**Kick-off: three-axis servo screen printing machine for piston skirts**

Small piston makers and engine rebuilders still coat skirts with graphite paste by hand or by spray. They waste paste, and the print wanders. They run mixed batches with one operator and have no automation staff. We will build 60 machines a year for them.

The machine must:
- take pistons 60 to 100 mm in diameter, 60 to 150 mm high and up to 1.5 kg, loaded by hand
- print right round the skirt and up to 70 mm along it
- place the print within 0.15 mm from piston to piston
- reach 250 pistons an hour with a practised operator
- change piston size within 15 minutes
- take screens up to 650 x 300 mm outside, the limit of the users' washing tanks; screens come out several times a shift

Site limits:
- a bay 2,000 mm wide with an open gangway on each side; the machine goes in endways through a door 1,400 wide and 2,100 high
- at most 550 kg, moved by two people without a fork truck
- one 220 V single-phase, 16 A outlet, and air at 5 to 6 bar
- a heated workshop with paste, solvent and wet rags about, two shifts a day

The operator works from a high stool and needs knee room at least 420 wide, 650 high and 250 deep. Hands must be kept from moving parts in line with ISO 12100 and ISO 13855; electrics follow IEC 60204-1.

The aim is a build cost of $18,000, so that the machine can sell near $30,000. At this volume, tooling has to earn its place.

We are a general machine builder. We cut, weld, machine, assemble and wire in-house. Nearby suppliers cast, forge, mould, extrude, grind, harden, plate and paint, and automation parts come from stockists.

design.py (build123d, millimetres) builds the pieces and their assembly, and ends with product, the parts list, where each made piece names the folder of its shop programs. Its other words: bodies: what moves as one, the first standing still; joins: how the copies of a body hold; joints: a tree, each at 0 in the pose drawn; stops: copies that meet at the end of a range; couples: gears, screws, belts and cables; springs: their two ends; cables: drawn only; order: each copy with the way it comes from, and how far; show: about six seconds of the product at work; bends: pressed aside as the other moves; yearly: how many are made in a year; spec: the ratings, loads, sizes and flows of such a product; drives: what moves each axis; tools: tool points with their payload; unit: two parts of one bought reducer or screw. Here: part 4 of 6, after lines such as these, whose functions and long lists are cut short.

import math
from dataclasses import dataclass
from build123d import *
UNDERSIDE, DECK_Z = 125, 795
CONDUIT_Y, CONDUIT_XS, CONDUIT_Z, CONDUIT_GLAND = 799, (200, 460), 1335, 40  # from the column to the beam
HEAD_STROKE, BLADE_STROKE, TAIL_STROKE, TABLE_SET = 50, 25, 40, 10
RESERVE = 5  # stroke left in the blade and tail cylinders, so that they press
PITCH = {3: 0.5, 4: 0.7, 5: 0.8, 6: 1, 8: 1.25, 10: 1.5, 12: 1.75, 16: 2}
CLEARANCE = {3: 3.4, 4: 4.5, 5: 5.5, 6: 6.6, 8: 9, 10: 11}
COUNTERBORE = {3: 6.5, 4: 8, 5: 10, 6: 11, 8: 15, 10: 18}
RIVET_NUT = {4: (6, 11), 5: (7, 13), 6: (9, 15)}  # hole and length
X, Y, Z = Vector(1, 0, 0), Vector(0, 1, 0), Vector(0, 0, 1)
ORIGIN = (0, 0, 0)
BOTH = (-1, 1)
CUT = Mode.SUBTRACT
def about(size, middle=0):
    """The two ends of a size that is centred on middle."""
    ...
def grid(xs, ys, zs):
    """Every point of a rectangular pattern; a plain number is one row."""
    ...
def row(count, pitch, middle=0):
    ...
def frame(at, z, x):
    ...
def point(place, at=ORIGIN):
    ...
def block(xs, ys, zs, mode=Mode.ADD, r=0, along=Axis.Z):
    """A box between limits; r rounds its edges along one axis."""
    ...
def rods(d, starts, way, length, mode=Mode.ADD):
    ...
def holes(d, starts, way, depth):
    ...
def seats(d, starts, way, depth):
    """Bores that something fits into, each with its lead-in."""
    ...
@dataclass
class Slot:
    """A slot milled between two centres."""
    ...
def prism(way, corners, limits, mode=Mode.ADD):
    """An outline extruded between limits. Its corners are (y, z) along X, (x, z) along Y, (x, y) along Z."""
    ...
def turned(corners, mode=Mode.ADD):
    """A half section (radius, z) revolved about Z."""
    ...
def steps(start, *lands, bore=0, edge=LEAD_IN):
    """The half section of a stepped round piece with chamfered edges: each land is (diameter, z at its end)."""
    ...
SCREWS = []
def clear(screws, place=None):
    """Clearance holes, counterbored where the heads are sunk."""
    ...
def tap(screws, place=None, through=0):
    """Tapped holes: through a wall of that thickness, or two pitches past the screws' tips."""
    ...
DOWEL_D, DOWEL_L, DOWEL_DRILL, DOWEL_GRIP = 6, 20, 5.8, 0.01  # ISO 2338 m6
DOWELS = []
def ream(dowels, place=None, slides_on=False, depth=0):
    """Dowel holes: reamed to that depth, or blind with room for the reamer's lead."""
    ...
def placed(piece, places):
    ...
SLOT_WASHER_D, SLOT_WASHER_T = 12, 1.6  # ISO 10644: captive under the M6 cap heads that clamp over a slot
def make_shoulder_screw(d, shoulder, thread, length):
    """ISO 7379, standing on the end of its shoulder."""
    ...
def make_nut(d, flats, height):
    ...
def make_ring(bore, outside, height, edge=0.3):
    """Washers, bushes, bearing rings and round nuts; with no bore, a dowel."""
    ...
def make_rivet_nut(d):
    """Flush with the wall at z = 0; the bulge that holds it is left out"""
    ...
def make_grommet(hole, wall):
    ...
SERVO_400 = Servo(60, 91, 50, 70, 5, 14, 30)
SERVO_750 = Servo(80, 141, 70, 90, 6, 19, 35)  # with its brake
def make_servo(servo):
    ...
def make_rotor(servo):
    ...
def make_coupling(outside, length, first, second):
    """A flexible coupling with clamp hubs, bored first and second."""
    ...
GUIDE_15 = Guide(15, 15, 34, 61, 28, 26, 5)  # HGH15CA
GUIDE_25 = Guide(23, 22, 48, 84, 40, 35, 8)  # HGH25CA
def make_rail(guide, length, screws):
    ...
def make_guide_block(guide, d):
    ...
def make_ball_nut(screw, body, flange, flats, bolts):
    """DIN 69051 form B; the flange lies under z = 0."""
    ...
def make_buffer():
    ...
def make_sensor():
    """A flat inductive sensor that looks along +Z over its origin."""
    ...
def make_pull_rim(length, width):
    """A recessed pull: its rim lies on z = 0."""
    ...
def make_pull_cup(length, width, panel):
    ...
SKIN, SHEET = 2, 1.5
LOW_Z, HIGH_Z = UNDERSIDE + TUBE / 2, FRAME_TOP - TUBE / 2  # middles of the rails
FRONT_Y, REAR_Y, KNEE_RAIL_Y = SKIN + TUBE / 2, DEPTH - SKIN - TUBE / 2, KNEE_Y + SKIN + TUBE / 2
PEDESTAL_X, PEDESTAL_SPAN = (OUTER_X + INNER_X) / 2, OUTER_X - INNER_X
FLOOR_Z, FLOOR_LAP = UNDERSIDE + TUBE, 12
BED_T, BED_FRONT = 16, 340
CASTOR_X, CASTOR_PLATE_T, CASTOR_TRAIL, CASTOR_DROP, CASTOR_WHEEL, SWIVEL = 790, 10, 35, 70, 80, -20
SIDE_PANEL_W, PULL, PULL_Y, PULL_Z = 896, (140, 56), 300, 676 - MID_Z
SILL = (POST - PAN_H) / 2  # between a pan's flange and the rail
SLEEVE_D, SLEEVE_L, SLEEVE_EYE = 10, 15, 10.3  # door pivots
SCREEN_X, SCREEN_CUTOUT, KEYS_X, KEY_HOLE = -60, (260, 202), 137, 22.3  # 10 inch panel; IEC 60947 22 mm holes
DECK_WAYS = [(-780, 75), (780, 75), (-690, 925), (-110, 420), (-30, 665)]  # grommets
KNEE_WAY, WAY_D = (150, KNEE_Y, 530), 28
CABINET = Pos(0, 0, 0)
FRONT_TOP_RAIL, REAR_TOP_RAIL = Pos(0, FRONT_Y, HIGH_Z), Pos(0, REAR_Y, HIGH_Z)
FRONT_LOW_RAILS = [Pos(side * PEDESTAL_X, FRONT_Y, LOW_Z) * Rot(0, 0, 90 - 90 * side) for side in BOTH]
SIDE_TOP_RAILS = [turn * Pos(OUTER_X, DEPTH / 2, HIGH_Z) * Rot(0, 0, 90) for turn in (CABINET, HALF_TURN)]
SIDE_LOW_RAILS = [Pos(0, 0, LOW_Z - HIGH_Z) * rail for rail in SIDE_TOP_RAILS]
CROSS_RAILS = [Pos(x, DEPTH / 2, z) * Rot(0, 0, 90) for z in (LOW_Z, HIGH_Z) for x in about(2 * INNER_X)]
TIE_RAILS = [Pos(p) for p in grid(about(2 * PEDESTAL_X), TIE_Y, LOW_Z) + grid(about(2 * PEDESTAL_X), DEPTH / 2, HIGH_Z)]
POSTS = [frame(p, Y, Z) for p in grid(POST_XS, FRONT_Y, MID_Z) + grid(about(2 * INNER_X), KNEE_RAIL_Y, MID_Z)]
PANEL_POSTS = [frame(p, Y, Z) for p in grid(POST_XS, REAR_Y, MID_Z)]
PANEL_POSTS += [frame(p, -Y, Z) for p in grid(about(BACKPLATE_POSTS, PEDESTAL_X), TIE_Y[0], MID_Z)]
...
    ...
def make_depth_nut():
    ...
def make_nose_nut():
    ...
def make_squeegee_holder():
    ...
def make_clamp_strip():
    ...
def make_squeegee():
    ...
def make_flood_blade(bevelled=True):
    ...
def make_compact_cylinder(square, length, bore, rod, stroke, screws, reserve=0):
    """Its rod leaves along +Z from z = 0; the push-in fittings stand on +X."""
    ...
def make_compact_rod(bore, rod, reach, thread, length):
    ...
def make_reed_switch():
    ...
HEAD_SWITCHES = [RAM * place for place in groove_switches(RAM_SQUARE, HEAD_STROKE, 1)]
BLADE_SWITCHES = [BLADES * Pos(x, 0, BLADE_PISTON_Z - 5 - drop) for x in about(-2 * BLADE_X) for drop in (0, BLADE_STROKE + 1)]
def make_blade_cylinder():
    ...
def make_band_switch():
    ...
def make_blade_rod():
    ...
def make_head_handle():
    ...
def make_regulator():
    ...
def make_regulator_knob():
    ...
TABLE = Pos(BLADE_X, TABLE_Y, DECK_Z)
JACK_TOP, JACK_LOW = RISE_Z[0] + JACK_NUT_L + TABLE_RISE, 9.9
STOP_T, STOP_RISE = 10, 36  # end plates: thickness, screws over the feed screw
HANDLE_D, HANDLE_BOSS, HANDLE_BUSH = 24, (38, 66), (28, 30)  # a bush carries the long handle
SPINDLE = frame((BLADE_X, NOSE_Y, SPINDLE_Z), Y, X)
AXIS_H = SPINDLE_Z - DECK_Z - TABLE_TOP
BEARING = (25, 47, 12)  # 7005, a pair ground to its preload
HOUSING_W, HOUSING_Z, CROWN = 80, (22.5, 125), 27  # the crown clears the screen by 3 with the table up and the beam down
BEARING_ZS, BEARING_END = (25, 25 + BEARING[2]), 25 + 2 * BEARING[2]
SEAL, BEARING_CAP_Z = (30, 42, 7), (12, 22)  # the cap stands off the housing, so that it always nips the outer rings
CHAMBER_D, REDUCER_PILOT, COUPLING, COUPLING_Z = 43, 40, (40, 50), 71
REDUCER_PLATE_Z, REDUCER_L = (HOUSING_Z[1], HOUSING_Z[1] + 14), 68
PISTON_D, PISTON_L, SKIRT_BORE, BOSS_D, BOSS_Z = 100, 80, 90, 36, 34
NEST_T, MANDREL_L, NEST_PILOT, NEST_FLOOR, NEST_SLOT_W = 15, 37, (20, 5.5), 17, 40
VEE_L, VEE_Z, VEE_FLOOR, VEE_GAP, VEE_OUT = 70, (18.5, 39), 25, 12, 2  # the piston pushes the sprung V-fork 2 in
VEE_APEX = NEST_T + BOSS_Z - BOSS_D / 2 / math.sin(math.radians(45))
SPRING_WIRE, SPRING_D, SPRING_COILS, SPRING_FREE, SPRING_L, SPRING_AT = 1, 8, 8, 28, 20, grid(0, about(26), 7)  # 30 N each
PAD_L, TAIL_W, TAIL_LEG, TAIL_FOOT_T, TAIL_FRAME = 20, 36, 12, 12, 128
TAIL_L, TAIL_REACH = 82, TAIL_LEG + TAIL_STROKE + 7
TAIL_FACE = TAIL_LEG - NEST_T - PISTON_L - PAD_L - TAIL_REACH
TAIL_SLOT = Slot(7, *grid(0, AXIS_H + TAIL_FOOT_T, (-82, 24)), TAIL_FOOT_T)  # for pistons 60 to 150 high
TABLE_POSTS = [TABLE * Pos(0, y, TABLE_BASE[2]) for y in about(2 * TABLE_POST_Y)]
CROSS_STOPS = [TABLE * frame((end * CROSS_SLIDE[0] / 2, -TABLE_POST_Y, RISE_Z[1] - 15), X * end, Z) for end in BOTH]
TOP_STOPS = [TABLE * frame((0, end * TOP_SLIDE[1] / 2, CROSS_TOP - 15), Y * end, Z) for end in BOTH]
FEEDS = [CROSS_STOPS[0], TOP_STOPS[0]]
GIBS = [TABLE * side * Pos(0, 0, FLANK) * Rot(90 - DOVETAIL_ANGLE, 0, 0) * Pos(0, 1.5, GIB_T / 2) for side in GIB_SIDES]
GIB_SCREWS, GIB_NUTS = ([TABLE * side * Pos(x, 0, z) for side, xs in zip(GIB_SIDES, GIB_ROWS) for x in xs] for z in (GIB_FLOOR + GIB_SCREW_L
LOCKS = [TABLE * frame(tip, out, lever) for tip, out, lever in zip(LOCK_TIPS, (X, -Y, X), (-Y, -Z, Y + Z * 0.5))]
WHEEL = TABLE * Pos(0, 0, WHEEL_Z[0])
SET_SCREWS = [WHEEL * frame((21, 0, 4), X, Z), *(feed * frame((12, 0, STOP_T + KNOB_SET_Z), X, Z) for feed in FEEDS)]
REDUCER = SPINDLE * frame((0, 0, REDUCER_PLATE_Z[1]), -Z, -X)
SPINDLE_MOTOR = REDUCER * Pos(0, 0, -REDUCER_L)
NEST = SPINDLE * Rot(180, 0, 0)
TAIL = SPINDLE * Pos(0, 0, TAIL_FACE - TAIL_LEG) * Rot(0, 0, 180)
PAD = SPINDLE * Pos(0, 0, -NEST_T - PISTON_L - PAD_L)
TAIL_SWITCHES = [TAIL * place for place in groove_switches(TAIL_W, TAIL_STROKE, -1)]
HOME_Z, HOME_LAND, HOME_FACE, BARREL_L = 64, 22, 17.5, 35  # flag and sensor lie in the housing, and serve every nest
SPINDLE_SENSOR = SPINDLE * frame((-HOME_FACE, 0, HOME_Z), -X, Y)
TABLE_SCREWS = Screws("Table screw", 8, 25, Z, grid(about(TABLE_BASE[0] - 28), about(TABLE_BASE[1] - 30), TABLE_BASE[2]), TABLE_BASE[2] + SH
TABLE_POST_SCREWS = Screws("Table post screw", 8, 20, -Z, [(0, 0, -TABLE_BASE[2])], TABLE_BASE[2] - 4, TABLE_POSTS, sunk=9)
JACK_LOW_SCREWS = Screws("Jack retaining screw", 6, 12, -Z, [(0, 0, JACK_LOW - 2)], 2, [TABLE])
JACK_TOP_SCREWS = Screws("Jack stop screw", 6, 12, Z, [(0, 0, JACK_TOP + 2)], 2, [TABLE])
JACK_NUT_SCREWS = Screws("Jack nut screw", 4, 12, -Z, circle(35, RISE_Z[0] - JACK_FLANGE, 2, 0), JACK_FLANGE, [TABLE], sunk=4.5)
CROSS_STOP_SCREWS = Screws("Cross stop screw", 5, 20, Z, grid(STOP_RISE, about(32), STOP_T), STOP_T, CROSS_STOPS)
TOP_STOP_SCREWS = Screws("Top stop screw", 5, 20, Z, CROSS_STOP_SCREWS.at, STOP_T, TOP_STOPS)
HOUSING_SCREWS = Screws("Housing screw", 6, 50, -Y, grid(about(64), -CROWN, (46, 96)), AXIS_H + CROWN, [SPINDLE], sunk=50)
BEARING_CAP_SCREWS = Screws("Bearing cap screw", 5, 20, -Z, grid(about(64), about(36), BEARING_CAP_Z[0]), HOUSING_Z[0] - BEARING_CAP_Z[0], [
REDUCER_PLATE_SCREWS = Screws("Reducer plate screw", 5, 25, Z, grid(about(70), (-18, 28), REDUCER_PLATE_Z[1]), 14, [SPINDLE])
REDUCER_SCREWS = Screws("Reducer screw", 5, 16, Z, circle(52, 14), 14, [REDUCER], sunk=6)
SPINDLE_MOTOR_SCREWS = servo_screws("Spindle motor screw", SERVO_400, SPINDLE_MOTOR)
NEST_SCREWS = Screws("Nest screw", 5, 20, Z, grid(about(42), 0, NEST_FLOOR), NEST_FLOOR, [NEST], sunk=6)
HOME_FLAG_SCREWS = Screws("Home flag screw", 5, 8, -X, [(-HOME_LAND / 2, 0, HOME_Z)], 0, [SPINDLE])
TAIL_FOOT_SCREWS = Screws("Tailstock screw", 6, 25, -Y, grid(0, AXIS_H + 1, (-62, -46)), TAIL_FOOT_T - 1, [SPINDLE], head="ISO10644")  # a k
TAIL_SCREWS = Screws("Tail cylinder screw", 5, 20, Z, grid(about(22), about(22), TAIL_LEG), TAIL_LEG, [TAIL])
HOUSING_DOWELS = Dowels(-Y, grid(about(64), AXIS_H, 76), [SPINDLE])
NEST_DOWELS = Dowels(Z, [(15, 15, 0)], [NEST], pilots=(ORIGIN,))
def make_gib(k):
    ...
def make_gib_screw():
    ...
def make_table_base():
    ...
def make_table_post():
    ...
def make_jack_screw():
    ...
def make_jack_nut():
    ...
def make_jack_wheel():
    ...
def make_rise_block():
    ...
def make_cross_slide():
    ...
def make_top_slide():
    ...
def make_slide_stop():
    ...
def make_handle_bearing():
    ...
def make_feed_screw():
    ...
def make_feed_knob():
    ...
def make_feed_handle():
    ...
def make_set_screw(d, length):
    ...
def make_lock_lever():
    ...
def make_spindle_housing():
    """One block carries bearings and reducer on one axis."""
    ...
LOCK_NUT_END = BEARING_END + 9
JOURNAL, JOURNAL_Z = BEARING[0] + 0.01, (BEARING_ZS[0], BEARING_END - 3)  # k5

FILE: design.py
SPINDLE_SHAFT = steps(-5, (NEST_PILOT[0] - 0.03, 0), (2 * CROWN, 10), (SEAL[0], JOURNAL_Z[0]), (JOURNAL, JOURNAL_Z[1]), (22.5, BEARING_END),
                      (BEARING[0], LOCK_NUT_END), (HOME_LAND, COUPLING_Z), (14, COUPLING_Z + 18))
# The skirt rests on two narrow lands with a waist between them and a taper before each, so that it neither droops nor wedges.
LAND_R, WAIST_R = (SKIRT_BORE - 0.1) / 2, SKIRT_BORE / 2 - 2
MANDREL = [(LAND_R, 0), (LAND_R, 4), (WAIST_R, 11), (WAIST_R, 23), (LAND_R, 28), (LAND_R, 30), (WAIST_R - 0.5, MANDREL_L), (0, MANDREL_L)]
NEST_BODY = steps(0, (PISTON_D - 2, NEST_T), edge=1)[:-1] + [(r, NEST_T + z) for r, z in MANDREL]
NEST_SLOT = Slot(NEST_SLOT_W, *grid(about(SKIRT_BORE), 0, NEST_T + MANDREL_L), NEST_T + MANDREL_L - NEST_FLOOR)  # only here do the piston's bosses go in
TAIL_PAD, PAD_BORE, PAD_SEAT = steps(0, (44, PAD_L), edge=2), 18, (21.985, 7)  # bearing 608, pressed in


def make_bearing_cap():
    front, back = BEARING_CAP_Z
    with BuildPart() as cap:
        block(about(HOUSING_W), about(2 * CROWN), BEARING_CAP_Z, r=4)
        rods(BEARING[1] - 0.05, [(0, 0, back)], Z, BEARING_ZS[0] - back)
        holes(SEAL[1] - 2, [(0, 0, front)], Z, BEARING_ZS[0] - front)
        seats(SEAL[1], [(0, 0, front)], Z, SEAL[2])
        clear(BEARING_CAP_SCREWS)
    return cap.part


def make_spindle():
    with BuildPart() as spindle:
        turned(SPINDLE_SHAFT)
        tap(NEST_SCREWS, SPINDLE, 10)
        ream(NEST_DOWELS, SPINDLE, depth=10)
        tap(HOME_FLAG_SCREWS)
    return spindle.part


def make_piston_nest():
    with BuildPart() as nest:
        turned(NEST_BODY)
        NEST_SLOT.cut(-Z)
        seats(NEST_PILOT[0], [ORIGIN], Z, NEST_PILOT[1])
        holes(5, [ORIGIN], Z, NEST_FLOOR)  # the fork's shoulder screw
        holes(SPRING_D + 0.5, SPRING_AT, Z, NEST_FLOOR)
        clear(NEST_SCREWS)
        for slot in NEST_DOWELS.slots():
            slot.cut(Z)
    return nest.part


def make_nest_fork(bevelled=True):
    """Its V presses on both gudgeon bosses, and clocks the piston without play."""
    top = VEE_Z[1]
    with BuildPart() as fork:
        block(about(VEE_L), about(NEST_SLOT_W - 0.04), VEE_Z, r=2)
        block(about(VEE_L), about(VEE_GAP), (VEE_FLOOR, top), CUT)
        holes(SPRING_D + 0.5, SPRING_AT, Z, SPRING_L)
        holes(CLEARANCE[6], [ORIGIN], Z, top)
        holes(COUNTERBORE[NEST_SCREWS.d], NEST_SCREWS.at, Z, top)
        if bevelled:
            prism(X, [(side * (z - VEE_APEX), z) for side in BOTH for z in (VEE_FLOOR, top)[::side]], about(VEE_L), CUT)
    return fork.part


def make_fork_spring():
    with BuildPart() as spring:
        turned(steps(0, (SPRING_D, SPRING_L), bore=SPRING_D - 2 * SPRING_WIRE, edge=0))
    return spring.part


def make_reducer_plate():
    front, back = REDUCER_PLATE_Z
    with BuildPart() as plate:
        block(about(HOUSING_W), (-CROWN, 36), REDUCER_PLATE_Z, r=4)
        rods(REDUCER_PILOT - 0.04, [(0, 0, front)], -Z, 3)
        holes(30, [(0, 0, back)], -Z, back - front + 3)
        seats(REDUCER_PILOT, [(0, 0, back)], -Z, 4)
        clear(REDUCER_SCREWS, SPINDLE)
        clear(REDUCER_PLATE_SCREWS)
    return plate.part


def make_tailstock():
    front, sole, top = TAIL_FACE - TAIL_FRAME, AXIS_H + TAIL_FOOT_T, AXIS_H + 1
    with BuildPart() as stock:
        prism(X, [(sole, front, 8), (sole, 70), (top, 70), (top, TAIL_FACE, 11), (-CROWN, TAIL_FACE, 3), (-CROWN, front, 3)], about(TAIL_W))
        block(about(TAIL_W), (-23.5, top - 8), (front + TAIL_LEG, TAIL_FACE - TAIL_LEG), CUT, r=5.5, along=Axis.X)
        TAIL_SLOT.cut(-Y)
        block((-TAIL_W, 5.5), about(11), (TAIL_FACE - TAIL_LEG, TAIL_FACE), CUT)  # the rod goes in from the side
        clear(TAIL_SCREWS, SPINDLE)
    return stock.part


def make_tail_pad():
    with BuildPart() as pad:
        turned(TAIL_PAD)
        Hole(PAD_BORE / 2)
        seats(PAD_SEAT[0], [ORIGIN], Z, PAD_SEAT[1])
    return pad.part

def make_piston():
    with BuildPart() as piston:
        turned(steps(0, (PISTON_D, PISTON_L), edge=1))
        for z in row(3, 6, PISTON_L - 14):
            turned([(PISTON_D / 2 - 4, z - 1.2), (PISTON_D / 2, z - 1.2), (PISTON_D / 2, z + 1.2), (PISTON_D / 2 - 4, z + 1.2)], CUT)
        holes(SKIRT_BORE, [ORIGIN], Z, PISTON_L - 24)
        for side in BOTH:
            rods(BOSS_D, [(side * 17, 0, BOSS_Z)], X * side, 29)
        holes(24, [(-PISTON_D / 2, 0, BOSS_Z)], X, PISTON_D)
    return piston.part


def make_reducer():
    with BuildPart() as case:
        turned(steps(20 - REDUCER_L, (60, 0), (39.96, 3)))
        block(about(60), about(60), (-REDUCER_L, 21 - REDUCER_L), r=4)
        turned(steps(-REDUCER_L, (SERVO_400.pilot, 4 - REDUCER_L), (26.06, -33), (36.06, -13), (14.06, 3), edge=0), CUT)
        tap(REDUCER_SCREWS)
        tap(SPINDLE_MOTOR_SCREWS, REDUCER)
    return case.part


def make_reducer_input():
    with BuildPart() as sun:
        turned(steps(6 - REDUCER_L, (26, -33), bore=SERVO_400.shaft))
    return sun.part


def make_reducer_output():
    with BuildPart() as carrier:
        turned(steps(-32.95, (36, -13.05), (14, 35)))
    return carrier.part


# ================================================================ assembly
if __name__ == "__main__":
    small_block, servo_400, rotor_400 = make_guide_block(GUIDE_15, 4), make_servo(SERVO_400), make_rotor(SERVO_400)
    reed_switch, key_body = make_reed_switch(), make_key_body()
    on_din_rail = lambda module, rail=0: PANEL * Pos(module[0], DIN_ROWS[rail]) * make_module(module)
    spindle_bearings = [SPINDLE * Pos(0, 0, z) for z in BEARING_ZS]
    assembly = Compound(children=[
        Pos(0, REAR_Y, LOW_Z) * make_rear_low_rail(),  # Rear low rail-1
        *placed(make_front_low_rail(), FRONT_LOW_RAILS),  # Front low rail
        *placed(make_side_low_rail(), SIDE_LOW_RAILS),  # Side low rail
        *placed(make_cross_rail(), CROSS_RAILS),  # Cross rail
        *placed(make_tie_rail(), TIE_RAILS),  # Tie rail
        Pos(0, KNEE_RAIL_Y, LOW_Z) * make_knee_rail(),  # Knee rail-1
        *placed(make_frame_post(), POSTS),  # Frame post
        *placed(make_panel_post(), PANEL_POSTS),  # Panel post
        FRONT_TOP_RAIL * make_front_top_rail(),  # Front top rail-1
        REAR_TOP_RAIL * make_rear_top_rail(),  # Rear top rail-1
        *placed(make_side_top_rail(), SIDE_TOP_RAILS),  # Side top rail
        BED * make_bed_plate(),  # Bed plate-1
        *placed(make_foot_plate(), FOOT_PLATES),  # Foot plate
        *placed(make_castor_plate(), CASTORS),  # Castor plate
        *placed(make_door_stop(), DOOR_STOPS),  # Door stop
        FRONT_SKIN * make_front_skin(),  # Front skin-1
        REAR_SKIN * make_rear_skin(),  # Rear skin-1
        *placed(make_side_skin(), SIDE_SKINS),  # Side skin
        CABINET * make_knee_liner(),  # Knee liner-1
        Pos(0, 0, KNEE_TOP) * make_knee_roof(),  # Knee roof-1
        Pos(-PEDESTAL_X, 0, FLOOR_Z) * make_left_floor(),  # Left floor-1
        Pos(PEDESTAL_X, 0, FLOOR_Z) * make_right_floor(),  # Right floor-1
        Pos(0, 0, FLOOR_Z) * make_middle_floor(),  # Middle floor-1
        DECK * make_deck(),  # Deck-1
        *placed(make_grommet(WAY_D, 4), [Pos(x, y, DECK_Z) for x, y in DECK_WAYS] + [frame(KNEE_WAY, -Y, X)]),  # Grommet
        *placed(make_blanking_plug(), PLUGS),  # Blanking plug
        *placed(make_foot_pad(), FEET),  # Foot pad
        *placed(make_foot_bell(), FEET),  # Foot bell
        *placed(make_nut(16, 24, 14.8), [plate * Rot(180, 0, 0) for plate in FOOT_PLATES]),  # Foot nut
        *placed(make_castor_fork(), CASTOR_FORKS),  # Castor fork
        *placed(make_castor_wheel(), [castor * frame((0, -CASTOR_TRAIL, -CASTOR_DROP), X, Y) for castor in CASTOR_FORKS]),  # Castor wheel
        DOORS[0] * make_left_door(),  # Left door-1
        DOORS[1] * make_right_door(),  # Right door-1
        *placed(make_pivot_spacer(), PIVOTS[::2]),  # Pivot spacer
        *placed(make_top_spacer(), PIVOTS[1::2]),  # Top spacer
        *placed(make_ring(6.2, SLEEVE_D, SLEEVE_L), PIVOTS),  # Door pivot
        *placed(make_latch(), LATCHES),  # Latch
        *placed(make_latch_cam(), CAMS),  # Latch cam
        NAMEPLATE_PLACE * make_nameplate(),  # Nameplate-1
        ISOLATOR * make_isolator(),  # Isolator-1
        ISOLATOR * make_isolator_plate(),  # Isolator plate-1
        ISOLATOR * make_isolator_knob(),  # Isolator knob-1
        ROCKER * make_lamp_switch(),  # Lamp switch-1
        ROCKER * make_lamp_rocker(),  # Lamp rocker-1
        *placed(make_side_panel(), SIDE_PANELS),  # Side panel
        *placed(make_ball_catch(), BALL_CATCHES),  # Ball catch
        *placed(make_ring(6.4, 16, SILL), PANEL_FEET),  # Panel foot
        *placed(make_ring(6.2, SLEEVE_D, SLEEVE_L), PANEL_LOCKS),  # Panel lock
        *placed(make_pull_cup(*PULL, SHEET), PULLS),  # Pull cup
        *placed(make_pull_rim(*PULL), PULLS),  # Pull rim
        REAR_PANELS[0] * make_vent_panel(),  # Vent panel-1
        REAR_PANELS[1] * make_fan_panel(),  # Fan panel-1
        FAN_PLACE * make_fan(),  # Fan-1
        FAN_PLACE * make_fan_filter(),  # Filter grille-1
        MAINS_GLAND * make_gland(20, 10, 24, 26),  # Mains gland-1
        MAINS_GLAND * Pos(0, 0, -SHEET - 6) * make_nut(20, 26, 6),  # Mains gland nut-1
        MAINS_PLUG * make_mains_plug(),  # Mains plug-1
        AIR_UNIT * make_air_unit(),  # Air unit-1
        AIR_UNIT * AIR_KNOB * make_air_knob(),  # Air knob-1
        AIR_UNIT * AIR_INLET * make_air_inlet(),  # Air inlet-1
        TAIL_VALVE * make_tail_valve(),  # Tail valve-1
        DUMP_VALVE * make_dump_valve(),  # Dump valve-1
        PRESSURE_SWITCH * make_pressure_switch(),  # Pressure switch-1
        PANEL * make_backplate(),  # Backplate-1
        *placed(make_din_rail(), DIN_SCREWS.frames),  # DIN rail
        on_din_rail(BREAKER),  # Breaker-1
        on_din_rail(CONTACTOR),  # Contactor-1
        on_din_rail(SUPPLY),  # Power supply-1
        on_din_rail(SAFETY_RELAY),  # Safety relay-1
        on_din_rail(CURTAIN_RELAY),  # Curtain relay-1
        on_din_rail(BRAKE_RELAY),  # Brake relay-1
        on_din_rail(PLC),  # PLC-1
        on_din_rail(TERMINALS, 1),  # Terminal strip-1
        *placed(make_servo_drive(), DRIVES),  # Servo drive
        FILTER_PLACE * make_mains_filter(),  # Mains filter-1
        EARTH_SCREWS.frames[0] * make_earth_bar(),  # Earth bar-1
        *placed(make_earth_stud(), EARTH_STUDS),  # Earth stud
        *placed(make_ring(4.3, 8, TOOTHED_T, 0), EARTH_SCREWS.places(TOOTHED_T) + [stud * Pos(0, 0, STUD_FOOT) for stud in EARTH_STUDS]),  # Toothed washer
        *placed(make_nut(4, 7, 3.2), [stud * Pos(0, 0, STUD_FOOT + TOOTHED_T) for stud in EARTH_STUDS]),  # Earth nut
        *placed(make_cable_clamp(), CABLE_CLAMPS),  # Cable clamp
        *placed(make_grommet(FRONT_WAYS[0][0], 9), WAY_BUSHES[:4]),  # Start box grommet
        *placed(make_grommet(FRONT_WAYS[2][0], 9), WAY_BUSHES[4:]),  # Console grommet
        CONSOLE * make_console_tray(),  # Console tray-1
        *placed(make_console_pad(), RIBS),  # Console pad
        *placed(make_console_rib(), RIBS),  # Console rib
        CONSOLE * make_console_hood(),  # Console hood-1
        CHEEKS[0] * make_reset_cheek(),  # Reset cheek-1
        CHEEKS[1] * make_console_cheek(),  # Console cheek-1
        *placed(make_clinch_nut(4), [place for _, place in CLINCH_NUTS]),  # Clinch nut
        *placed(make_clinch_nut(3), behind(SHEET, NAMEPLATE_SCREWS)),  # Nameplate nut
        *placed(make_rivet_nut(4), RIVET_NUTS[4]),  # Rivet nut M4
        *placed(make_rivet_nut(5), RIVET_NUTS[5]),  # Rivet nut M5
        *placed(make_rivet_nut(6), RIVET_NUTS[6]),  # Rivet nut M6
        SLOPE * Pos(KEYS_X, 0) * make_button_plate(),  # Button plate-1
        SLOPE * Pos(SCREEN_X, 0) * make_touch_case(),  # Touchscreen-1
        SLOPE * Pos(SCREEN_X, 0) * make_touch_bezel(),  # Touchscreen bezel-1
        SLOPE * Pos(SCREEN_X, 0) * make_touch_display(),  # Touchscreen display-1
        *placed(key_body, KEYS[:2]),  # Push button
        *placed(make_key_cap(), KEYS[:2]),  # Push button cap
        KEYS[2] * key_body,  # Stop button-1
        KEYS[2] * make_stop_mushroom(),  # Stop mushroom-1
        RESET * key_body,  # Reset button-1
        RESET * make_key_cap(),  # Reset button cap-1
        *placed(make_ring(22, 29, 6), [key * Pos(0, 0, -2 * SHEET - 6) for key in KEYS] + [RESET * Pos(0, 0, -SHEET - 6)]),  # Button nut
        *placed(make_button_base(), BUTTON_BOXES),  # Start box
        *placed(make_button_lid(), BUTTON_BOXES),  # Start box lid
        *placed(make_start_button(), BUTTON_BOXES),  # Start button
        *placed(make_guard_post(), GUARD_POSTS),  # Guard post
        *placed(make_long_sill(), LONG_SILLS),  # Long sill
        *placed(make_side_sill(), SIDE_SILLS),  # Side sill
        *placed(make_long_header(), LONG_HEADERS + [FRONT_RAIL]),  # Long header
        *placed(make_side_header(), SIDE_HEADERS),  # Side header
        *placed(make_post_cap(), POST_CAPS),  # Post cap
        ROOF * make_roof_pane(),  # Roof pane-1
        FRONT_PANE * make_front_pane(),  # Front pane-1
        *placed(make_gate_stile(), STILES),  # Gate stile
        *placed(make_side_gate_rail(), GATE_RAILS[:4]),  # Side gate rail
        *placed(make_rear_gate_rail(), GATE_RAILS[4:]),  # Rear gate rail
        *placed(make_side_pane(), PANES[:2]),  # Side pane
        *placed(make_rear_pane(), PANES[2:]),  # Rear pane
        *placed(make_gasket(SIDE_GATE_W), PANES[:2]),  # Side gasket
        *placed(make_gasket(REAR_GATE_W), PANES[2:]),  # Rear gasket
        *placed(make_pull_cup(*GRIP, PANE_T), [grip * Rot(0, 0, 90) for grip in GRIPS]),  # Grip cup
        *placed(make_pull_rim(*GRIP), [grip * Rot(0, 0, 90) for grip in GRIPS]),  # Grip rim
        *placed(make_rear_knob(), REAR_KNOBS),  # Rear knob
        *placed(make_post_leaf(), HINGES),  # Post leaf
        *placed(make_gate_leaf(), HINGES),  # Gate leaf
        *placed(make_interlock(), INTERLOCKS),  # Interlock
        *placed(make_striker(), INTERLOCKS),  # Striker
        *placed(make_curtain_body(), CURTAINS),  # Curtain body
        *placed(make_curtain_optics(), CURTAINS),  # Curtain optics
        LAMP * make_lamp(),  # Lamp-1
        LAMP * make_lamp_end_cover(),  # Lamp end cover-1
        JUNCTION_HANGER * make_junction_strip(),  # Junction strip-1
        JUNCTION_BOX * make_junction_box(),  # Junction box-1
        *placed(make_hammer_nut(), HAMMER_NUTS),  # Hammer nut
        COLUMN * make_column_foot(),  # Column foot-1
        COLUMN * make_column_back(),  # Column back-1
        COLUMN_SIDES[0] * make_column_left_side(),  # Column left side-1
        COLUMN_SIDES[1] * make_column_right_side(),  # Column right side-1
        *placed(make_rail_seat(), LIFT_RAILS),  # Rail seat
        *placed(make_lift_stop(), LIFT_BUFFERS),  # Lift stop
        COLUMN * make_column_cap(),  # Column cap-1
        COLUMN * make_column_cover(),  # Column cover-1
        *placed(make_edge_strip(), EDGE_STRIPS),  # Edge strip
        *placed(make_slot_brush(), BRUSHES),  # Slot brush
        COLUMN * frame((COLUMN_W / 2, RISER[1], SIDE_WAY_Z), X, Z) * make_slot_grommet(),  # Slot grommet-1
        *placed(make_grommet(RISER_D, 9), [COLUMN * frame((*RISER, z), out, X) for z, out in ((FLANGE_T, Z), (-SHEET - BED_T, -Z))]),  # Riser grommet
        BEAM * frame((BEAM_WAY_X, BEAM_BACK, SENSOR_Z), Y, X) * make_grommet(BEAM_WAY_D, BEAM_T),  # Beam grommet-1
        COLUMN * make_conduit_angle(),  # Conduit angle-1
        *placed(make_gland(CONDUIT_GLAND, 34, 52, 30), CONDUIT_GLANDS),  # Conduit gland
        *placed(make_nut(CONDUIT_GLAND, 50, 7), [gland * Pos(0, 0, -10) for gland in CONDUIT_GLANDS]),  # Conduit nut
        *placed(make_rail(GUIDE_25, LIFT_RAIL, LIFT_RAIL_SCREWS), LIFT_RAILS),  # Lift rail
        *placed(make_guide_block(GUIDE_25, 6), LIFT_BLOCKS),  # Lift block
        *placed(make_buffer(), LIFT_BUFFERS + TRAVEL_BUFFERS),  # Buffer
        *placed(make_sensor(), LIFT_SENSORS + TRAVEL_SENSORS),  # Sensor
        LIFT_MOTOR * make_servo(SERVO_750),  # Lift motor-1
        LIFT_MOTOR * make_rotor(SERVO_750),  # Lift rotor-1
        COLUMN * Pos(0, 0, 10) * make_coupling(45, 55, SERVO_750.shaft, 17),  # Lift coupling-1
        COLUMN * make_lift_screw(),  # Lift ball screw-1
        LIFT_SUPPORTS[0] * make_pillow_support(LIFT_FIXED, FIXED_SCREWS),  # Lower support-1
        LIFT_SUPPORTS[0] * make_support_core(20, LIFT_FIXED, True),  # Lower support rings-1
        LIFT_SUPPORTS[1] * make_pillow_support(LIFT_FLOATING, FLOATING_SCREWS),  # Upper support-1
        LIFT_SUPPORTS[1] * make_support_core(20, LIFT_FLOATING, False),  # Upper support rings-1
        LIFT_NUT * make_ball_nut(25, 40, 62, 48, LIFT_NUT_SCREWS),  # Lift ball nut-1
        LIFT_NUT * make_lift_nut_housing(),  # Lift nut housing-1
        COLUMN * make_saddle(),  # Saddle-1
        *placed(make_saddle_lug(), LUGS),  # Saddle lug
        BEAM * make_beam(),  # Beam-1
        END_PLATES[0] * make_left_end_plate(),  # Left end plate-1
        END_PLATES[1] * make_right_end_plate(),  # Right end plate-1
        BEAM * make_beam_fascia(),  # Beam fascia-1
        BEAM * make_beam_cover(),  # Beam cover-1
        BEAM * make_conduit_plate(),  # Conduit plate-1
        VALVES * make_valve_island(),  # Valve island-1
        *placed(make_rail(GUIDE_15, TRAVEL_RAIL, TRAVEL_RAIL_SCREWS), TRAVEL_RAILS),  # Travel rail
        *placed(small_block, TRAVEL_BLOCKS),  # Travel block
        TRAVEL_MOTOR * make_motor_mount(),  # Motor mount-1
        TRAVEL_MOTOR * servo_400,  # Travel motor-1
        TRAVEL_MOTOR * rotor_400,  # Travel rotor-1
        TRAVEL_MOTOR * Pos(0, 0, 13) * make_coupling(32, 36, SERVO_400.shaft, 12),  # Travel coupling-1
        TRAVEL_MOTOR * make_travel_screw(),  # Travel ball screw-1
        TRAVEL_SUPPORTS[0] * make_flange_support(TRAVEL_FIXED, DRIVE_END_SCREWS),  # Right support-1
        TRAVEL_SUPPORTS[0] * make_support_core(15, sum(TRAVEL_FIXED), True),  # Right support rings-1
        TRAVEL_SUPPORTS[1] * make_flange_support(TRAVEL_FLOATING, FREE_END_SCREWS),  # Left support-1
        TRAVEL_SUPPORTS[1] * make_support_core(15, sum(TRAVEL_FLOATING), False),  # Left support rings-1
        TRAVEL_NUT * make_ball_nut(20, 36, 58, 44, TRAVEL_NUT_SCREWS),  # Travel ball nut-1
        TRAVEL_NUT * make_travel_nut_housing(),  # Travel nut housing-1
        CARRIAGE * make_carriage(),  # Carriage-1
        FLAG * make_sensor_flag(),  # Sensor flag-1
        *placed(make_bar_spacer(), SPACERS),  # Bar spacer
        CARRIAGE * make_arm_bar(),  # Arm bar-1
        *placed(make_bar_cap(), BAR_CAPS),  # Bar cap
        *placed(make_tee_nut(), TEE_NUTS),  # T-nut
        *placed(make_arm_hanger(), HANGERS),  # Arm hanger
        *placed(make_arm_slide(), HANGERS),  # Arm slide
        *placed(make_thumb_screw(35, (12, 10), (24, 15)), JACKS),  # Levelling screw
        *placed(make_screen_arm(), ARMS),  # Screen arm

        *placed(make_clamp_channel(), CHANNELS),  # Clamp channel
        *placed(make_ball_plunger(), PLUNGERS),  # Ball plunger
        *placed(make_thumb_screw(25, REGISTER_COLLAR, (12, 27), (22, 45)), REGISTERS),  # Register screw
        *placed(make_clamp_knob(46), CLAMPS[:4]),  # Front clamp screw
        *placed(make_clamp_knob(32), CLAMPS[4:]),  # Rear clamp screw
        *placed(make_thrust_pad(), CLAMPS),  # Thrust pad
        *placed(make_screen_long_side(), SCREEN_SIDES[0]),  # Screen long side
        *placed(make_screen_short_side(), SCREEN_SIDES[1]),  # Screen short side
        FRAME_PLACE * make_mesh(),  # Mesh-1
        HEAD * make_head_base(),  # Head base-1
        HEAD * make_head_upright(),  # Head upright-1
        HEAD * make_cylinder_plate(),  # Cylinder plate-1
        REGULATOR * make_regulator(),  # Regulator-1
        REGULATOR * make_regulator_knob(),  # Regulator knob-1
        *placed(make_rail(GUIDE_15, HEAD_RAIL, HEAD_RAIL_SCREWS), HEAD_RAILS),  # Head rail
        *placed(small_block, HEAD_BLOCKS),  # Head block
        RAM * make_compact_cylinder(RAM_SQUARE, RAM_L, 50, 16, HEAD_STROKE, RAM_SCREWS),  # Head cylinder-1
        RAM * make_compact_rod(50, 16, RAM_REACH, 12, 22),  # Head cylinder rod-1
        *placed(reed_switch, HEAD_SWITCHES),  # Head switch
        HEAD * make_head_slide(),  # Head slide-1
        HEAD * make_head_arm(),  # Head arm-1
        BLADES * make_blade_unit_back(),  # Blade unit back-1
        BLADES * make_blade_guide(),  # Blade guide-1
        BLADES * make_stop_plate(),  # Stop plate-1
        BLADES * frame(HANDLE_AT, -X, Z) * make_head_handle(),  # Head handle-1
        *placed(make_ring(GUIDE_ROD_D, BUSH_D + 0.04, BUSH_L), BUSHES),  # Guide bush
        *placed(make_blade_cylinder(), STATIONS),  # Blade cylinder
        *placed(make_blade_rod(), STATIONS),  # Blade cylinder rod
        *placed(make_band_switch(), BLADE_SWITCHES),  # Blade switch
        *placed(make_nose_nut(), [station * Pos(0, 0, GUIDE_BLOCK_H - NOSE_WEB - NOSE_NUT_H) for station in STATIONS]),  # Nose nut
        *placed(make_knurled_nut(), CARRIERS),  # Knurled nut
        *placed(make_nut(10, 16, 5), [nut * Pos(0, 0, NUT_H) for nut in CARRIERS]),  # Rod lock nut
        *placed(make_depth_nut(), DEPTH_NUTS),  # Depth nut
        *placed(make_nut(10, 16, 5), [nut * Pos(0, 0, NUT_H) for nut in DEPTH_NUTS]),  # Depth lock nut
        *placed(make_blade_carrier(), CARRIERS),  # Blade carrier
        *placed(make_guide_rod(), GUIDE_RODS),  # Guide rod
        *placed(make_shoulder_screw(6, SHOULDER, 5, 9.5), [holder * frame((-FORK_W / 2, 0, 0), X, Y) for holder in HOLDERS]),  # Blade pivot
        HOLDERS[0] * make_squeegee_holder(),  # Squeegee holder-1
        HOLDERS[0] * make_squeegee(),  # Squeegee-1
        HOLDERS[0] * make_clamp_strip(),  # Clamp strip-1
        HOLDERS[1] * make_flood_blade(),  # Flood blade-1
        TABLE * make_table_base(),  # Table base-1
        *placed(make_table_post(), TABLE_POSTS),  # Table post
        TABLE * make_jack_screw(),  # Jack screw-1
        *placed(make_ring(6.6, 22, 2), [TABLE * Pos(0, 0, z) for z in (JACK_LOW - 2, JACK_TOP)]),  # Jack washer
        WHEEL * make_jack_wheel(),  # Jack wheel-1
        TABLE * make_jack_nut(),  # Jack nut-1
        TABLE * make_rise_block(),  # Rise block-1
        TABLE * make_cross_slide(),  # Cross slide-1
        TABLE * make_top_slide(),  # Top slide-1
        GIBS[0] * make_gib(0),  # Cross gib-1
        GIBS[1] * make_gib(1),  # Top gib-1
        *placed(make_gib_screw(), GIB_SCREWS),  # Gib screw
        *placed(make_nut(6, 10, 3.2), GIB_NUTS),  # Gib nut
        *placed(make_slide_stop(), CROSS_STOPS[1:] + TOP_STOPS),  # Slide stop
        FEEDS[0] * make_handle_bearing(),  # Handle bearing-1
        FEEDS[0] * Pos(0, 0, HANDLE_BOSS[1] - HANDLE_BUSH[1]) * make_ring(HANDLE_D, HANDLE_BUSH[0] + 0.04, HANDLE_BUSH[1]),  # Handle bush-1
        *placed(make_feed_screw(), FEEDS),  # Feed screw
        FEEDS[0] * Pos(0, 0, STOP_T + 0.1) * make_feed_handle(),  # Feed handle-1
        FEEDS[1] * Pos(0, 0, STOP_T + 0.1) * make_feed_knob(),  # Feed knob-1
        SET_SCREWS[0] * make_set_screw(4, 12),  # Wheel set screw-1
        *placed(make_set_screw(4, 8), SET_SCREWS[1:]),  # Knob set screw
        *placed(make_lock_lever(), LOCKS),  # Lock lever
        SPINDLE * make_spindle_housing(),  # Spindle housing-1
        *placed(make_ring(32.1, *BEARING[1:]), spindle_bearings),  # Spindle bearing outer
        *placed(make_ring(BEARING[0], 32, BEARING[2]), spindle_bearings),  # Spindle bearing inner
        SPINDLE * Pos(0, 0, BEARING_CAP_Z[0]) * make_ring(SEAL[0], SEAL[1] + 0.3, SEAL[2]),  # Lip seal-1
        SPINDLE_SENSOR * make_ring(0, 8, BARREL_L),  # Spindle sensor-1
        SPINDLE_SENSOR * Pos(0, 0, HOUSING_W / 2 - HOME_FACE) * make_nut(8, 13, 4),  # Spindle sensor nut-1
        SPINDLE * make_bearing_cap(),  # Bearing cap-1
        SPINDLE * make_spindle(),  # Spindle-1
        SPINDLE * Pos(0, 0, BEARING_END) * make_ring(25, 38, 7, 3.1),  # Spindle lock nut-1
        SPINDLE * Pos(0, 0, COUPLING_Z) * Rot(0, 0, 90) * make_coupling(*COUPLING, 14, 14),  # Spindle coupling-1
        SPINDLE * make_reducer_plate(),  # Reducer plate-1
        REDUCER * make_reducer(),  # Reducer-1
        REDUCER * make_reducer_input(),  # Reducer input-1
        REDUCER * make_reducer_output(),  # Reducer output-1
        SPINDLE_MOTOR * servo_400,  # Spindle motor-1
        SPINDLE_MOTOR * rotor_400,  # Spindle rotor-1
        NEST * make_piston_nest(),  # Piston nest-1
        NEST * make_nest_fork(),  # Nest fork-1
        *placed(make_fork_spring(), [NEST * Pos(p) for p in SPRING_AT]),  # Fork spring
        NEST * Pos(0, 0, NEST_FLOOR) * make_shoulder_screw(6, VEE_FLOOR + VEE_OUT - NEST_FLOOR, 5, 9.5),  # Fork screw-1
        NEST * Pos(0, 0, NEST_T) * make_piston(),  # Piston-1
        SPINDLE * make_tailstock(),  # Tailstock-1
        TAIL * make_compact_cylinder(TAIL_W, TAIL_L, 20, 10, TAIL_STROKE, TAIL_SCREWS, RESERVE),  # Tail cylinder-1
        TAIL * make_compact_rod(20, 10, TAIL_REACH, 8, 16),  # Tail cylinder rod-1
        *placed(reed_switch, TAIL_SWITCHES),  # Tail switch
        PAD * make_ring(8, 12.4, 7),  # Pad bearing inner-1
        PAD * make_ring(12.5, 22, 7),  # Pad bearing outer-1
        PAD * Pos(0, 0, 7) * make_ring(8.4, 12, 1),  # Pad shim-1
        PAD * Pos(0, 0, 8) * make_nut(8, 13, 4),  # Pad nut-1
        PAD * make_tail_pad(),  # Tail pad-1
        *CASTOR_SCREWS.fitted(),  # Castor screw
        *REAR_SCREWS.fitted(),  # Rear panel screw
        *BACKPLATE_SCREWS.fitted(),  # Backplate screw
        *DIN_SCREWS.fitted(),  # DIN rail screw
        *DRIVE_SCREWS.fitted(),  # Drive screw
        *FILTER_SCREWS.fitted(),  # Filter screw
        *EARTH_SCREWS.fitted(),  # Earth bar screw
        *FAN_SCREWS.fitted(),  # Fan screw
        *ISOLATOR_SCREWS.fitted(),  # Isolator screw
        *NAMEPLATE_SCREWS.fitted(),  # Nameplate screw
        *BUTTON_SCREWS.fitted(),  # Button box screw
        *TRAY_SCREWS.fitted(),  # Console screw
        *HOOD_LOW_SCREWS.fitted(),  # Hood floor screw
        *HOOD_BACK_SCREWS.fitted(),  # Hood back screw
        *AIR_UNIT_SCREWS.fitted(),  # Air unit screw
        *TAIL_VALVE_SCREWS.fitted(),  # Tail valve screw
        *DUMP_VALVE_SCREWS.fitted(),  # Dump valve screw
        *PIVOT_SCREWS.fitted(),  # Door pivot screw
        *PANEL_PIN_SCREWS.fitted(),  # Panel pin screw
        *PANEL_LOCK_SCREWS.fitted(),  # Panel lock screw
        *SILL_END_SCREWS.fitted(),  # Sill end screw
        *HEADER_END_SCREWS.fitted(),  # Header end screw
        *GATE_END_SCREWS.fitted(),  # Gate end screw
        *POST_CAP_SCREWS.fitted(),  # Post cap screw
        *LONG_SILL_SCREWS.fitted(),  # Long sill screw
        *SIDE_SILL_SCREWS.fitted(),  # Side sill screw
        *POST_LEAF_SCREWS.fitted(),  # Post leaf screw
        *GATE_LEAF_SCREWS.fitted(),  # Gate leaf screw
        *INTERLOCK_SCREWS.fitted(),  # Interlock screw
        *STRIKER_SCREWS.fitted(),  # Striker screw
        *REAR_KNOB_SCREWS.fitted(),  # Rear knob screw
        *GATE_RAIL_SCREWS.fitted(),  # Gate rail screw
        *CURTAIN_SCREWS.fitted(),  # Curtain screw
        *LAMP_SCREWS.fitted(),  # Lamp screw
        *ROOF_SCREWS.fitted(),  # Roof screw
        *FRONT_PANE_SCREWS.fitted(),  # Front pane screw
        *HANGER_STRIP_SCREWS.fitted(),  # Junction strip screw
        *JUNCTION_SCREWS.fitted(),  # Junction box screw
        *COLUMN_SCREWS.fitted(),  # Column screw
        *LIFT_MOTOR_SCREWS.fitted(),  # Lift motor screw
        *LIFT_RAIL_SCREWS.fitted(),  # Lift rail screw
        *SADDLE_SCREWS.fitted(),  # Saddle screw
        *FIXED_SCREWS.fitted(),  # Lower support screw
        *FLOATING_SCREWS.fitted(),  # Upper support screw
        *LIFT_NUT_SCREWS.fitted(),  # Lift nut screw
        *LIFT_HOUSING_SCREWS.fitted(),  # Lift housing screw
        *LUG_SCREWS.fitted(),  # Lug screw
        *COLUMN_CAP_SCREWS.fitted(),  # Column cap screw
        *STRIP_SCREWS.fitted(),  # Edge strip screw
        *COVER_TOP_SCREWS.fitted(),  # Cover top screw
        *COVER_FOOT_SCREWS.fitted(),  # Cover foot screw
        *CONDUIT_ANGLE_SCREWS.fitted(),  # Conduit angle screw
        *LIFT_SENSOR_SCREWS.fitted(),  # Lift sensor screw
        *COLUMN_SIDE_SCREWS.fitted(),  # Column side screw
        *BACK_FOOT_SCREWS.fitted(),  # Back foot screw
        *SIDE_FOOT_SCREWS.fitted(),  # Side foot screw
        *SEAT_SCREWS.fitted(),  # Rail seat screw
        *LIFT_STOP_SCREWS.fitted(),  # Lift stop screw
        *BEAM_SCREWS.fitted(),  # Beam screw
        *TRAVEL_RAIL_SCREWS.fitted(),  # Travel rail screw
        *CARRIAGE_SCREWS.fitted(),  # Carriage screw
        *LEFT_END_SCREWS.fitted(),  # Left end screw
        *RIGHT_END_SCREWS.fitted(),  # Right end screw
        *DRIVE_END_SCREWS.fitted(),  # Right support screw
        *FREE_END_SCREWS.fitted(),  # Left support screw
        *MOUNT_SCREWS.fitted(),  # Motor mount screw
        *TRAVEL_MOTOR_SCREWS.fitted(),  # Travel motor screw
        *TRAVEL_NUT_SCREWS.fitted(),  # Travel nut screw
        *TRAVEL_HOUSING_SCREWS.fitted(),  # Travel housing screw
        *BAR_SCREWS.fitted(),  # Bar screw
        *BAR_CAP_SCREWS.fitted(),  # Bar cap screw
        *FASCIA_SCREWS.fitted(),  # Fascia screw
        *BEAM_COVER_SCREWS.fitted(),  # Beam cover screw
        *CONDUIT_PLATE_SCREWS.fitted(),  # Conduit plate screw
        *VALVE_SCREWS.fitted(),  # Valve island screw
        *TRAVEL_SENSOR_SCREWS.fitted(),  # Travel sensor screw
        *HANGER_SCREWS.fitted(),  # Hanger screw
        *SLIDE_SCREWS.fitted(),  # Arm slide screw
        *ARM_SCREWS.fitted(),  # Arm screw
        *CHANNEL_SCREWS.fitted(),  # Channel screw
        *HEAD_BASE_SCREWS.fitted(),  # Head base screw
        *UPRIGHT_SCREWS.fitted(),  # Upright screw
        *HEAD_RAIL_SCREWS.fitted(),  # Head rail screw
        *HEAD_SLIDE_SCREWS.fitted(),  # Head slide screw
        *HEAD_ARM_SCREWS.fitted(),  # Head arm screw
        *RAM_PLATE_SCREWS.fitted(),  # Cylinder plate screw
        *RAM_SCREWS.fitted(),  # Head cylinder screw
        *REGULATOR_SCREWS.fitted(),  # Regulator screw
        *GUIDE_BLOCK_SCREWS.fitted(),  # Guide block screw
        *UNIT_SCREWS.fitted(),  # Blade unit screw
        *STOP_PLATE_SCREWS.fitted(),  # Stop plate screw
        *BLADE_SCREWS.fitted(),  # Blade screw
        *TABLE_SCREWS.fitted(),  # Table screw
        *TABLE_POST_SCREWS.fitted(),  # Table post screw
        *JACK_LOW_SCREWS.fitted(),  # Jack retaining screw
        *JACK_TOP_SCREWS.fitted(),  # Jack stop screw
        *JACK_NUT_SCREWS.fitted(),  # Jack nut screw
        *CROSS_STOP_SCREWS.fitted(),  # Cross stop screw
        *TOP_STOP_SCREWS.fitted(),  # Top stop screw
        *HOUSING_SCREWS.fitted(),  # Housing screw
        *BEARING_CAP_SCREWS.fitted(),  # Bearing cap screw
        *REDUCER_PLATE_SCREWS.fitted(),  # Reducer plate screw
        *REDUCER_SCREWS.fitted(),  # Reducer screw
        *SPINDLE_MOTOR_SCREWS.fitted(),  # Spindle motor screw
        *NEST_SCREWS.fitted(),  # Nest screw
        *HOME_FLAG_SCREWS.fitted(),  # Home flag screw
        *TAIL_FOOT_SCREWS.fitted(),  # Tailstock screw
        *TAIL_SCREWS.fitted(),  # Tail cylinder screw
        *placed(make_ring(0, DOWEL_D + DOWEL_GRIP, DOWEL_L), [place for dowels in DOWELS for place in dowels.places()]),  # Dowel
    ])


# ================================================================ parts list
def made(material, finish, *names):
    return {name: {"folder": name.lower().replace(" ", "_"), "material": material, "finish": finish} for name in names}

def bought(unit, finish, grams, threads=(), **more):
    return {"bought": unit, "finish": finish, "grams": grams, **({"threads": list(threads)} if threads else {}), **more}


def thread(male, d, z0, z1, pitch=None, place=Pos()):
    return [{"male": male, "d": d, "pitch": pitch or PITCH[d], "from": point(place, Z * z0), "to": point(place, Z * z1)}]


def bought_screw(screws):
    d, length = screws.d, screws.length
    if screws.head != "ISO10644":
        return {"bought": f"{screws.head} M{d}x{length}"}
    return bought(f"socket cap screw with captive washer ISO 10644 M{d} x {length}", BRIGHT, {25: 9, 35: 11}[length], thread(True, d, 0, SLOT_WASHER_T - length))


def tapped(screws, depth, place=None):
    """The tapped holes of a bought piece that takes these screws."""
    return [{"male": False, "d": screws.d, "pitch": PITCH[screws.d], "from": p, "to": p + way * depth} for starts, way in screws.seen_from(place, screws.grip) for p in starts]


WHITE, CREAM, GREY, BLACK, RED = "#eef0ee paint", "#c9c8bd paint", "#7f8d94 paint", "black plastic", "#b3161c plastic"
ALLOY, BRIGHT, BLUED, PALE = "aluminium", "steel", "blackened steel", "#dcdedb plastic"
STEEL, DC01, AL_6061, AL_6063 = "mild steel S235", "steel DC01", "aluminium 6061-T6", "aluminium 6063-T6"
LIFT_SERVO = "AC servo motor 750 W 220 V 4.8 A 3000 rpm 2.39 N m, 24 V holding brake, 23-bit encoder"
SMALL_SERVO = "AC servo motor 400 W 220 V 2.8 A 3000 rpm 1.27 N m, 23-bit encoder"
PLANETARY = "planetary reducer 60 mm, 10:1, 3 arcmin, clamp hub for a 14 mm shaft"
TOUCH, MAIN_SWITCH = "HMI touchscreen 10 inch 24 V 10 W", "rotary main switch 2-pole 230 V 25 A"
START, STOP, KEY = "start push button 22 mm 24 V in its box", "emergency stop button 22 mm, 2 NC, 24 V", "push button 22 mm 24 V"
AIR_SET, CURTAIN = "air filter regulator lubricator G1/4 10 bar with shut-off valve", "safety light curtain 600 mm, 14 mm resolution, 12 ms, 24 V 3 W"
DOOR_SWITCH, CAM_LATCH = "magnetic safety door switch 24 V, 50 N holding force", "flush swing latch with key and adjustable cam"
HEAD_RAM = "compact air cylinder ISO 21287 50 x 50, male rod extended 9, with stroke adjuster, throttles, pilot check valve and two reed switches"
BLADE_RAM = "through-rod air cylinder ISO 6432 25 x 55, stop tube 25 for a working stroke of 30, threads 30 long, with throttles, pilot check valve and two reed switches"
TAIL_RAM = "compact air cylinder ISO 21287 20 x 45, male rod extended 13, with throttles and two reed switches"
SQUEEGEE_AIR = "miniature air pressure regulator 5 bar with reverse-flow check valve"
MACHINE_LAMP = "LED machine lamp 1200 mm 24 V 15 W"

PIECES = {
    **made(STEEL, WHITE, "Rear low rail", "Front low rail", "Side low rail", "Cross rail", "Tie rail", "Knee rail", "Frame post", "Panel post",
           "Front top rail", "Rear top rail", "Side top rail", "Bed plate", "Foot plate", "Castor plate", "Console pad", "Console rib"),
    **made(DC01, WHITE, "Door stop", "Front skin", "Rear skin", "Side skin", "Knee liner", "Knee roof", "Left floor", "Right floor", "Middle floor",
           "Left door", "Right door", "Side panel", "Vent panel", "Fan panel", "Console tray", "Console hood", "Console cheek", "Reset cheek"),
    **made("stainless steel 304", "chrome", "Deck"),
    **made("galvanised steel DX51D", "zinc steel", "Backplate"),
    **made("aluminium 5052-H32", "black paint", "Nameplate"),
    **made("aluminium 5052-H32", "#2dbf9a paint", "Button plate"),
    **made("aluminium 5052-H32", ALLOY, "Junction strip", "Bar cap", "Clamp strip"),
    **made("acetal (POM)", "white plastic", "Pivot spacer", "Top spacer"),
    **made(AL_6063, ALLOY, "Guard post", "Long sill", "Side sill", "Long header", "Side header", "Gate stile", "Side gate rail", "Rear gate rail",
           "Screen long side", "Screen short side"),
    **made("acrylic", "clear #2f9be8", "Side pane", "Rear pane", "Roof pane", "Front pane"),
    **made(STEEL, GREY, "Column foot", "Column back", "Column left side", "Column right side", "Conduit angle", "Conduit plate"),
    **made(DC01, CREAM, "Column cover", "Edge strip"),
    **made(DC01, "#dcddd6 paint", "Beam fascia", "Beam cover"),
    **made(STEEL, BLUED, "Rail seat", "Lift stop", "Saddle lug", "Lift nut housing", "Nose nut", "Table base", "Cross slide", "Bearing cap"),
    **made(AL_6061, ALLOY, "Column cap", "Saddle", "Left end plate", "Right end plate", "Travel nut housing", "Carriage", "Bar spacer", "Arm hanger",
           "Arm slide", "Screen arm", "Head base", "Head upright", "Cylinder plate", "Head slide", "Head arm", "Blade unit back", "Blade guide",
           "Stop plate", "Blade carrier", "Jack wheel", "Rise block", "Top slide", "Slide stop", "Feed handle", "Feed knob", "Reducer plate",
           "Piston nest", "Tailstock", "Tail pad", "Beam", "Arm bar", "Clamp channel", "Squeegee holder", "Flood blade", "Depth nut", "Handle bearing",
           "Spindle housing"),
    **made(AL_6061, "black anodised aluminium", "Motor mount"),
    **made(AL_6061, "#b3161c anodised aluminium", "Knurled nut"),
    **made("brass C360", "brass", "Cross gib", "Top gib"),
    **made("spring steel", BRIGHT, "Fork spring"),
    **made("steel C45", BRIGHT, "Table post", "Jack screw", "Feed screw", "Guide rod", "Nest fork"),
    **made("alloy steel 42CrMo4", BRIGHT, "Spindle"),
    **made("phosphor bronze", "bronze", "Jack nut"),
    **{screws.name: bought_screw(screws) for screws in SCREWS},
    "Dowel": {"bought": f"ISO2338 {DOWEL_D}x{DOWEL_L}"},
    "Grommet": bought("cable grommet 28", "black rubber", 4, material="rubber"),
    "Blanking plug": bought("blanking plug 22", "dark grey rubber", 2, material="rubber"),
    "Foot pad": bought("levelling foot M16, 110", "#a63e22 rubber", 280),
    "Foot bell": bought("levelling foot M16, 110", "chrome", 750, thread(True, 16, 86, 150)),
    "Foot nut": {"bought": "ISO4032 M16"},
    "Castor fork": bought("swivel castor 80, 300 kg", BLUED, 620),
    "Castor wheel": bought("swivel castor 80, 300 kg", BLACK, 200),
    "Door pivot": bought("steel spacer sleeve 6.2 x 10 x 15", "zinc steel", 5.6),
    "Panel lock": bought("steel spacer sleeve 6.2 x 10 x 15", "zinc steel", 5.6),
    "Panel foot": bought("steel spacer sleeve 6.4 x 16 x 9", "zinc steel", 12),
    "Latch": bought(CAM_LATCH, "chrome", 130),
    "Latch cam": bought(CAM_LATCH, "zinc steel", 60),
    "Isolator": bought(MAIN_SWITCH, BLACK, 180, tapped(ISOLATOR_SCREWS, 9.9)),
    "Isolator plate": bought(MAIN_SWITCH, "#e8c21a plastic", 40),
    "Isolator knob": bought(MAIN_SWITCH, RED, 30),
    "Lamp switch": bought("rocker switch 24 V 6 A", RED, 35),
    "Lamp rocker": bought("rocker switch 24 V 6 A", "#e9d6d6 plastic", 5),
    "Ball catch": bought("spring ball catch M6, 60 N, 2.5 stroke", "zinc steel", 8, thread(True, 6, 0, -15)),
    "Pull cup": bought("recessed pull 140, snap-in", BLACK, 30),
    "Pull rim": bought("recessed pull 140, snap-in", "chrome", 12),
    "Grip cup": bought("recessed pull 122, snap-in", BLACK, 22),
    "Grip rim": bought("recessed pull 122, snap-in", PALE, 9),
    "Fan": bought("fan 120 x 25, 24 V 3 W", BLACK, 160, tapped(FAN_SCREWS, 25)),
    "Filter grille": bought("dust filter grille 120", PALE, 50),
    "Mains gland": bought("cable gland M20 with strain relief", BLACK, 12, thread(True, 20, 0, -12, 1.5)),
    "Mains gland nut": bought("gland lock nut M20", BLACK, 3, thread(False, 20, 0, 6, 1.5)),
    "Mains plug": bought("earthed mains plug 250 V 16 A", BLACK, 70),
    "Air unit": bought(AIR_SET, ALLOY, 750, thread(False, PIPE_D, 0, -PIPE_L - 3, PIPE_PITCH, AIR_INLET)),
    "Air knob": bought(AIR_SET, "#8d1218 plastic", 25),
    "Air inlet": bought("air quick coupler G1/4", BLUED, 70, thread(True, PIPE_D, 0, -PIPE_L, PIPE_PITCH)),
    "Tail valve": bought("5/2 solenoid valve 24 V 2.5 W", ALLOY, 130),
    "Dump valve": bought("3/2 soft-start and exhaust solenoid valve G1/4, 24 V 3 W, spool monitored", ALLOY, 320),
    "Pressure switch": bought("digital pressure switch 0 to 10 bar, 24 V, panel mount", BLACK, 45),
    "DIN rail": bought("DIN rail 35 x 7.5 x 360", "zinc steel", 120),
    "Breaker": bought("circuit breaker 2-pole C16, 230 V", PALE, 220),
    "Contactor": bought("contactor 230 V 18 A, coil 24 V, mirror contact", "dark grey plastic", 480),
    "Power supply": bought("DIN power supply 230 V to 24 V 5 A 120 W", ALLOY, 600),
    "Safety relay": bought("two-channel safety relay 24 V, monitored reset", "#e8c21a plastic", 200),
    "Curtain relay": bought("two-channel safety relay 24 V for a light curtain, 10 ms", "#e8c21a plastic", 200),
    "Brake relay": bought("relay 24 V 6 A in its socket", "#2a62b8 plastic", 70),
    "PLC": bought("PLC motion controller 24 V, EtherCAT, 24 in, 16 out", "dark grey plastic", 450),
    "Terminal strip": bought("terminal blocks 2.5 mm2, 24 A, finger-safe", "grey plastic", 220),
    "Servo drive": bought("servo driver 220 V, 5.5 A rated, 17 A peak, EtherCAT, STO, dynamic brake", "dark grey plastic", 1100),
    "Mains filter": bought("mains filter 230 V 16 A", "zinc steel", 350),
    "Earth bar": bought("earth terminal bar, 5 ways", "brass", 60),
    "Earth stud": bought("flanged earthing weld stud M4 x 12", BRIGHT, 2, thread(True, 4, STUD_FOOT, STUD_L), material=STEEL),
    "Toothed washer": bought("toothed lock washer DIN 6798 A 4.3", "zinc steel", 0.14),
    "Earth nut": {"bought": "ISO4032 M4"},
    "Cable clamp": bought("self-adhesive cable clamp, 4 ways", PALE, 8),
    "Start box grommet": bought("cable grommet 10", "black rubber", 1, material="rubber"),
    "Console grommet": bought("cable grommet 22", "black rubber", 3, material="rubber"),
    "Clinch nut": {"bought": "CLINCH M4"},
    "Nameplate nut": {"bought": "CLINCH M3"},
    **{f"Rivet nut M{d}": bought(f"steel blind rivet nut M{d}, flush head", "zinc steel", grams, thread(False, d, 1.4 * d - length, -length))
       for (d, (_, length)), grams in zip(RIVET_NUT.items(), (1.1, 1.6, 3.7))},
    "Touchscreen": bought(TOUCH, BLACK, 900),
    "Touchscreen bezel": bought(TOUCH, "#98a5ba plastic", 60),
    "Touchscreen display": bought(TOUCH, "#566178 plastic", 140),
    "Push button": bought(KEY, BLACK, 35, thread(True, 22, 0, -14, 1)),
    "Push button cap": bought(KEY, "white plastic", 3),
    "Reset button": bought(KEY, BLACK, 35, thread(True, 22, 0, -14, 1)),
    "Reset button cap": bought(KEY, "#12a08c plastic", 3),
